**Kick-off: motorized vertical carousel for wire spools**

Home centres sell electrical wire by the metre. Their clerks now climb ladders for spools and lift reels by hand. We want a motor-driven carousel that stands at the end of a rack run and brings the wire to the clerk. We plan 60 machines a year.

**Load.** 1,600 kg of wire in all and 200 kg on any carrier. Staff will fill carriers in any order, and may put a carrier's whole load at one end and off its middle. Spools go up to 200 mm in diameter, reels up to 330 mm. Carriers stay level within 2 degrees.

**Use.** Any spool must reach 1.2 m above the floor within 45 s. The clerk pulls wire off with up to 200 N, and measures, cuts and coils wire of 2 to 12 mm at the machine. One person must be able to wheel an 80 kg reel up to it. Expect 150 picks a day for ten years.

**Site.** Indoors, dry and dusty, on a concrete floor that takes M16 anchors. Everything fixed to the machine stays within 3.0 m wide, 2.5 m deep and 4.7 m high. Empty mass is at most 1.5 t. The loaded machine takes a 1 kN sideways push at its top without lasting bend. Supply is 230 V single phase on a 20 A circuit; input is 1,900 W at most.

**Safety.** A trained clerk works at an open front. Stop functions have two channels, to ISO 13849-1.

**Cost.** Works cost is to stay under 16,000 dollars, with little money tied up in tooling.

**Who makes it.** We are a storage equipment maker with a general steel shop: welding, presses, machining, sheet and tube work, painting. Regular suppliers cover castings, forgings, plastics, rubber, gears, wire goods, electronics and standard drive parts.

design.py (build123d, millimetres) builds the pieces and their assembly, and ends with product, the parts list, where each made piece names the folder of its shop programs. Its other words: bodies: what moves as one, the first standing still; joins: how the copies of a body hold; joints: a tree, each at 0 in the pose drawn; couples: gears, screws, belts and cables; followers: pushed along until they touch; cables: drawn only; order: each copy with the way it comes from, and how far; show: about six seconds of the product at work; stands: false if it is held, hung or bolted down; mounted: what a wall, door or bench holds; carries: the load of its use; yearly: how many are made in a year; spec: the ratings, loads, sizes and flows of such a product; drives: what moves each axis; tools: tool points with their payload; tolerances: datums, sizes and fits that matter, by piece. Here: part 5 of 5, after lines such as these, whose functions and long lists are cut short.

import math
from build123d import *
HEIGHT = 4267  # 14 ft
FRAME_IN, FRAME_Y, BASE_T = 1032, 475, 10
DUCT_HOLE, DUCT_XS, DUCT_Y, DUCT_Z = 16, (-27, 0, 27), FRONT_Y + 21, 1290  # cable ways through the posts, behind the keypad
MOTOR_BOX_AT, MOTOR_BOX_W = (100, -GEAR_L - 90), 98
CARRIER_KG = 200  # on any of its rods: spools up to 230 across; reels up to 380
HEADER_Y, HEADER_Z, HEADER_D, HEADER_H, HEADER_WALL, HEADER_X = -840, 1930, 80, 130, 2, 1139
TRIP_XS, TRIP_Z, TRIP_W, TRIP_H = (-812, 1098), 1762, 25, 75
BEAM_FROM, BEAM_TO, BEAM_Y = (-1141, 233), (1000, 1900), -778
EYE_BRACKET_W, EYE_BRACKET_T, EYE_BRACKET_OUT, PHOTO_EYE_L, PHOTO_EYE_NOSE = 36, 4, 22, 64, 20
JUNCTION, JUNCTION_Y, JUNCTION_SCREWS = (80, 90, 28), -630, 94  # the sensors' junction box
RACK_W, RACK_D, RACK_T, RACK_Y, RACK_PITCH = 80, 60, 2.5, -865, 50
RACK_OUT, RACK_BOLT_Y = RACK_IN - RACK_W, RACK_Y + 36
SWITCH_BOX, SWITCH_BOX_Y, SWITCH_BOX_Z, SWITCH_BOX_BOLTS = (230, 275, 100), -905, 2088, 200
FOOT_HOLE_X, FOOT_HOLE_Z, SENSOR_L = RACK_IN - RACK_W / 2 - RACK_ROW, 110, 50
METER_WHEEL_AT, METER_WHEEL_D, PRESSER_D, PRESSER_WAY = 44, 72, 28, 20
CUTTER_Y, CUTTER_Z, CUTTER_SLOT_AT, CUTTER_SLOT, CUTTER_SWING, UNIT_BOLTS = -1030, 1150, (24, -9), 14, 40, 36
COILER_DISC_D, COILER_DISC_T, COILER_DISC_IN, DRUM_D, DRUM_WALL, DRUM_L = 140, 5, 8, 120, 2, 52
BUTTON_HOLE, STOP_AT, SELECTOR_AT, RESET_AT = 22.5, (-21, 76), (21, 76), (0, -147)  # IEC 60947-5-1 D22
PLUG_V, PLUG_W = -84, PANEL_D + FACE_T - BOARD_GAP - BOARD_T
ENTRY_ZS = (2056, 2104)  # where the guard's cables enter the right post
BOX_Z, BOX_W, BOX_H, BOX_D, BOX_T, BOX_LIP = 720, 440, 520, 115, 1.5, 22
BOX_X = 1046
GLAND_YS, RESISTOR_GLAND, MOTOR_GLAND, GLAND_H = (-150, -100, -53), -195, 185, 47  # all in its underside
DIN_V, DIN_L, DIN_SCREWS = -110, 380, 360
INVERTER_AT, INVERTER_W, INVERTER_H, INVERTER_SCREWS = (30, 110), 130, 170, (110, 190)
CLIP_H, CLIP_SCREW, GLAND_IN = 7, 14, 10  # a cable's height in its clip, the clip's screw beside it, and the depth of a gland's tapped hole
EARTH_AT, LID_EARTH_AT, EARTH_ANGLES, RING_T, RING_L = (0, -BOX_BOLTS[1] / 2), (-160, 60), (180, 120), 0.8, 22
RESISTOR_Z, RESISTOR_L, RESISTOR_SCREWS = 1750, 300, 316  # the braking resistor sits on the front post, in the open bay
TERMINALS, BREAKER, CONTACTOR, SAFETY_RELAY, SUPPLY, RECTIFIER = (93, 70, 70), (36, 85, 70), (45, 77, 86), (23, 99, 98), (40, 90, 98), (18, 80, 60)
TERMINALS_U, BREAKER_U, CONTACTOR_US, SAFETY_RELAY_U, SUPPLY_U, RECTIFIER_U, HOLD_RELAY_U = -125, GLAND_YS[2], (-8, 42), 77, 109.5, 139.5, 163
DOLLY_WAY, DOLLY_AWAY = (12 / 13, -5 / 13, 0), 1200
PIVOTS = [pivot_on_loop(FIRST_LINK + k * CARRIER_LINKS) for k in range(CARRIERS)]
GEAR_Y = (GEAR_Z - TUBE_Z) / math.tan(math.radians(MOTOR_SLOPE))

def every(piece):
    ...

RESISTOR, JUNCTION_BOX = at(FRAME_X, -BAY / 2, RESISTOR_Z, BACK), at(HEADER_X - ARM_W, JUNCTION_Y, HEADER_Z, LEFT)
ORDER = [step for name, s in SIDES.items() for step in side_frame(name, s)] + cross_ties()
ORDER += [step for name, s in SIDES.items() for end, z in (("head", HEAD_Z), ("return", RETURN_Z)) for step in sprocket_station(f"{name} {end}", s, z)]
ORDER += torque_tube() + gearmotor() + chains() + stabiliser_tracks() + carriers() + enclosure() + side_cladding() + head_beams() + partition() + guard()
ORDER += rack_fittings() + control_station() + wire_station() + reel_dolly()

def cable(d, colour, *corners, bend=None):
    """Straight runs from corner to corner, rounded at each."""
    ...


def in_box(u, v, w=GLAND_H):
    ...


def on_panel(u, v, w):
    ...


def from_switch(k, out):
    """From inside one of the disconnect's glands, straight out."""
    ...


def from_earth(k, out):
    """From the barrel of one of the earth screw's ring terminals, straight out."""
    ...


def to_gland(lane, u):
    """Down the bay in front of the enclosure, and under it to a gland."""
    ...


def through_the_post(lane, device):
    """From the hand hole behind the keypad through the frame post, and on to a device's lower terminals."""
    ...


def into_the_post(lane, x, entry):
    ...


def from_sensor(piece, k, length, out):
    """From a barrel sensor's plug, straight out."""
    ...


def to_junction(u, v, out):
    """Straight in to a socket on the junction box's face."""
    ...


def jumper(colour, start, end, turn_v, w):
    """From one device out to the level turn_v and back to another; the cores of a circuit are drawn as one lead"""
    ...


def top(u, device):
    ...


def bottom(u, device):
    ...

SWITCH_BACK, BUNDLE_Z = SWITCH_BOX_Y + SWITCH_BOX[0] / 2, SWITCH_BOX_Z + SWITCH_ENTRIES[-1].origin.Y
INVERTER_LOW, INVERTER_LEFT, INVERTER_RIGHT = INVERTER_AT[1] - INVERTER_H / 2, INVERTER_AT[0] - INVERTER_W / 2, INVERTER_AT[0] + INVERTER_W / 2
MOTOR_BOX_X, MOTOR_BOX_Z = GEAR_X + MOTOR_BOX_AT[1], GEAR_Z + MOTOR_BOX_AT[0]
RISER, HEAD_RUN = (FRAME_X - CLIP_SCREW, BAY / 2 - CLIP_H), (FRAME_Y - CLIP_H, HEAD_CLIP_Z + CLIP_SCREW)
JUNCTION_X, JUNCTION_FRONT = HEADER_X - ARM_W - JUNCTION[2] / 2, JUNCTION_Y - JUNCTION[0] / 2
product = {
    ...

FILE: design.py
    "tools": [{"on": beam, "at": [0, *PIVOTS[k]], "payload_kg": CARRIER_KG} for k, beam in enumerate(every("Carrier beam"))],
    # Rails: 230 V AC, 20 A, from the building through the fused disconnect and the breaker; 24 V DC, 2.5 A, from the rail supply;
    #   5 V, 20 mA, from the regulator on the keypad board; 205 V DC, 0.2 A, from the brake rectifier.
    # Motor (5.8 A; 5 A at the torque limit): inverter (7.5 A), fed from the breaker; motor cable 4 x 1.5 + 2 x 0.75 mm2.
    # Brake: rectifier, then both contactors in series, then the pair in the motor cable. It holds without current. The contactors' 24 V coils
    #   hang on both relays' outputs in series and the inverter's brake relay, and the hold relay watches their mirror contacts at each start.
    # Stop button, light barrier and trip sensors, each with two channels: inputs of the safety relay, which opens the inverter's
    #   safe torque off and drops both contactors. Sensors and sender plug into the junction box; its trunk cable is 12 x 0.5 mm2.
    #   These and the hold-to-run switch guard the opening, where the carriers and their chains run uncovered.
    # Braking resistor: the inverter's chopper; its thermal cut-out: the inverter's fault input; one cable 5 x 1 mm2.
    # Reset button: the relay's monitored start. Direction switch: the inverter's forward and reverse inputs, hold to run,
    #   and both channels of the hold relay, whose outputs lie in series with the safety relay's.
    # Keypad board: the inverter's enable input. These and the stop button share the control cable, 16 x 0.34 mm2. The motor's fan sits on its shaft.
    "cables": [
        # mains from the ceiling, and on along the header to the breaker
        cable(9, "light grey", (RACK_OUT - 8, RACK_Y, HEIGHT), (RACK_OUT - 8, RACK_Y, SWITCH_BOX_Z + 740), *from_switch(0, 200)[::-1], bend=150),
        cable(9, "light grey", *from_switch(2, 65), (-1000, SWITCH_BACK + 65, BUNDLE_Z), (-800, HEADER_Y + 21, BUNDLE_Z), (1000, HEADER_Y + 21, BUNDLE_Z),
              *into_the_post(2, 1000, ENTRY_ZS[1]), *through_the_post(2, BREAKER)),
        # the beam's sender: the hanging loop to the terminals in the disconnect's box, and on to the junction box
        cable(9, "light grey", *from_switch(1, 100), (-1316, -920, 1600), (-1268, -920, 1056), (-1298, -920, 642), (-1360, -920, 330), (-1280, -925, 150),
              (FOOT_HOLE_X, -945, FOOT_HOLE_Z), (FOOT_HOLE_X, RACK_Y - 12, FOOT_HOLE_Z), (FOOT_HOLE_X, BEAM_Y, FOOT_HOLE_Z),
              *from_sensor("Photo beam sender", 0, PHOTO_EYE_L, 60)[::-1], bend=200),
        cable(9, "light grey", *from_switch(3, 80), (-1000, SWITCH_BACK + 80, BUNDLE_Z), (-800, HEADER_Y + 32, BUNDLE_Z), (950, HEADER_Y + 32, BUNDLE_Z),
              (950, HEADER_Y + 100, BUNDLE_Z), *to_junction(0, 20, 110)),
        # the beam's receiver, the two trip sensors, and the trunk cable
        cable(5, "light grey", *from_sensor("Photo beam sensor", 0, PHOTO_EYE_L, 55), (JUNCTION_X, JUNCTION_FRONT, HEADER_Z + 28)),
        cable(5, "black", *from_sensor("Trip sensor", 0, SENSOR_L, 50), (-915, HEADER_Y + 43, TRIP_Z + 30), (-915, HEADER_Y + 43, BUNDLE_Z + 7.5),
              (-800, HEADER_Y + 26.5, BUNDLE_Z + 7.5), (970, HEADER_Y + 26.5, BUNDLE_Z + 7.5), (970, HEADER_Y + 70, BUNDLE_Z + 7.5), *to_junction(25, 20, 90)),
        cable(5, "light grey", *from_sensor("Trip sensor", 1, SENSOR_L, 32), (JUNCTION_X - 5, HEADER_Y + 97, HEADER_Z - 28), (JUNCTION_X, JUNCTION_FRONT, HEADER_Z - 28)),
        cable(9, "light grey", *to_junction(-25, -20, 80)[::-1], (980, JUNCTION_Y + 25, ENTRY_ZS[0]), *into_the_post(0, 980, ENTRY_ZS[0]), *through_the_post(0, TERMINALS)),
        # control cable; its cores to the three buttons branch off at the board's plug and are drawn as one tail each
        cable(9, "black", on_panel(DUCT_XS[1], PLUG_V, PLUG_W), *through_the_post(1, TERMINALS)[1:]),
        *[cable(4, "black", on_panel(u, v + way * 19, 10), on_panel(u, v + way * 35, 10), on_panel(tail, PLUG_V - way * 22, 10), on_panel(tail, PLUG_V, 10), on_panel(tail, PLUG_V, PLUG_W))
          for (u, v), way, tail in ((STOP_AT, -1, -14), (SELECTOR_AT, -1, 11), (RESET_AT, 1, -8))],
        # motor and brake: in clips up the rear post and along the head beam, behind the chains
        cable(10, "black", in_box(INVERTER_RIGHT, INVERTER_LOW + 40), in_box(MOTOR_GLAND, INVERTER_LOW + 40), in_box(MOTOR_GLAND, -BOX_H / 2 - 85), (*RISER, BOX_Z - BOX_H / 2 - 85),
              (*RISER, MOTOR_BOX_Z), (FRAME_IN - 30, RISER[1], MOTOR_BOX_Z), (FRAME_IN - 30, *HEAD_RUN), (MOTOR_BOX_X, *HEAD_RUN),
              (MOTOR_BOX_X, HEAD_RUN[0] - 70, MOTOR_BOX_Z), (MOTOR_BOX_X, GEAR_Y + MOTOR_BOX_W / 2 - GLAND_IN, MOTOR_BOX_Z)),
        # braking resistor
        cable(9, "black", *[(RESISTOR * Pos(0, -RESISTOR_L / 2 - down, 18)).position for down in (0, 70)], (BOX_X + GLAND_H, -250, DUCT_Z + 150), *to_gland(-1, RESISTOR_GLAND)[1:],
              in_box(RESISTOR_GLAND, INVERTER_AT[1]), in_box(INVERTER_LEFT, INVERTER_AT[1])),
        # in the enclosure: 230 V and the brake's circuit in black, 24 V in blue, earth in green
        jumper("black", top(BREAKER_U, BREAKER), (INVERTER_AT[0] - 20, INVERTER_LOW), DIN_V + 75, 45),
        jumper("black", top(BREAKER_U, BREAKER), top(SUPPLY_U, SUPPLY), DIN_V + 95, 15),
        jumper("black", top(SUPPLY_U, SUPPLY), top(RECTIFIER_U, RECTIFIER), DIN_V + 80, 25),
        jumper("black", bottom(RECTIFIER_U, RECTIFIER), bottom(CONTACTOR_US[0] - 12, CONTACTOR), DIN_V - 100, 30),
        jumper("black", bottom(CONTACTOR_US[0], CONTACTOR), bottom(CONTACTOR_US[1], CONTACTOR), DIN_V - 75, 45),
        cable(4, "black", in_box(*top(CONTACTOR_US[1], CONTACTOR)), in_box(CONTACTOR_US[1], INVERTER_LOW - 25), in_box(INVERTER_RIGHT + 35, INVERTER_LOW - 25),
              in_box(INVERTER_RIGHT + 35, INVERTER_LOW + 33), in_box(INVERTER_RIGHT, INVERTER_LOW + 33)),  # on to the motor cable's brake pair
        jumper("blue", top(HOLD_RELAY_U, SAFETY_RELAY), (INVERTER_AT[0] + 20, INVERTER_LOW), DIN_V + 100, 78),
        jumper("blue", bottom(SUPPLY_U, SUPPLY), bottom(SAFETY_RELAY_U, SAFETY_RELAY), DIN_V - 80, 45),
        jumper("blue", bottom(SAFETY_RELAY_U, SAFETY_RELAY), bottom(HOLD_RELAY_U, SAFETY_RELAY), DIN_V - 85, 60),
        jumper("blue", bottom(HOLD_RELAY_U, SAFETY_RELAY), bottom(TERMINALS_U + 30, TERMINALS), DIN_V - 95, 22),
        jumper("blue", bottom(SAFETY_RELAY_U, SAFETY_RELAY), bottom(TERMINALS_U + 18, TERMINALS), DIN_V - 90, 15),
        *[jumper("blue", top(HOLD_RELAY_U, SAFETY_RELAY), top(u - 12, CONTACTOR), DIN_V + 85, w) for u, w in zip(CONTACTOR_US, (66, 58))],
        jumper("blue", top(TERMINALS_U, TERMINALS), (INVERTER_AT[0] - 50, INVERTER_LOW), DIN_V + 88, 38),
        cable(4, "green", *from_earth(0, -TERMINALS_U), in_box(TERMINALS_U - RING_L, DIN_V - 70, 8), in_box(*bottom(TERMINALS_U - RING_L, TERMINALS), 8)),
        # the mains cable's earth core; it leaves the sheath under the breaker and doesn't enter it
        cable(4, "green", *from_earth(1, 28), in_box(BREAKER_U + 12, DIN_V - 66, 30), in_box(*bottom(BREAKER_U + 12, BREAKER), 30)),
        jumper("green", top(TERMINALS_U - RING_L, TERMINALS), (INVERTER_AT[0] - 60, INVERTER_LOW), DIN_V + 98, 50),
        cable(4, "green", *from_earth(2, 50), in_box(-88, 0, 80), in_box(TERMINALS_U - 35, 0, 30), in_box(*top(TERMINALS_U - 35, TERMINALS), 30)),  # the lid's
    ],
    "order": ORDER,
    "show": [
        {"move": {"meter roller": PRESSER_WAY}, "seconds": 0.2},
        {"move": {"meter roller": 4}, "seconds": 0.2},
        {"move": {"coiler": 360, "meter wheel": 360 * DRUM_D / METER_WHEEL_D, "coned rod": 360}, "seconds": 1},
        {"move": {"cutter": CUTTER_SWING}, "seconds": 0.3},
        {"move": {"cutter": 0, "dolly": DOLLY_AWAY}, "seconds": 0.8},
        {"move": {"reset button": 3}, "seconds": 0.2},
        {"move": {"reset button": 0, "direction switch": 45}, "seconds": 0.2},
        {"move": {"main": 60}, "seconds": 4.6, "steady": True},
        {"move": {"direction switch": 0, "trip bar": 30, "stop button": 5}, "seconds": 0.4},
    ],
    "carries": [{"on": every("Spool rod")[:4], "newtons": round(CARRIER_KG * 9.81)}],  # the rods of the carrier in the opening
    "stands": False,
    "mounted": every("Base plate") + every("Foot plate")[0:3:2],  # the floor anchors belong to the site
    "spec": {"grams": 1440000, "volts": 230, "watts": 1900},  # the mass is an estimate
}
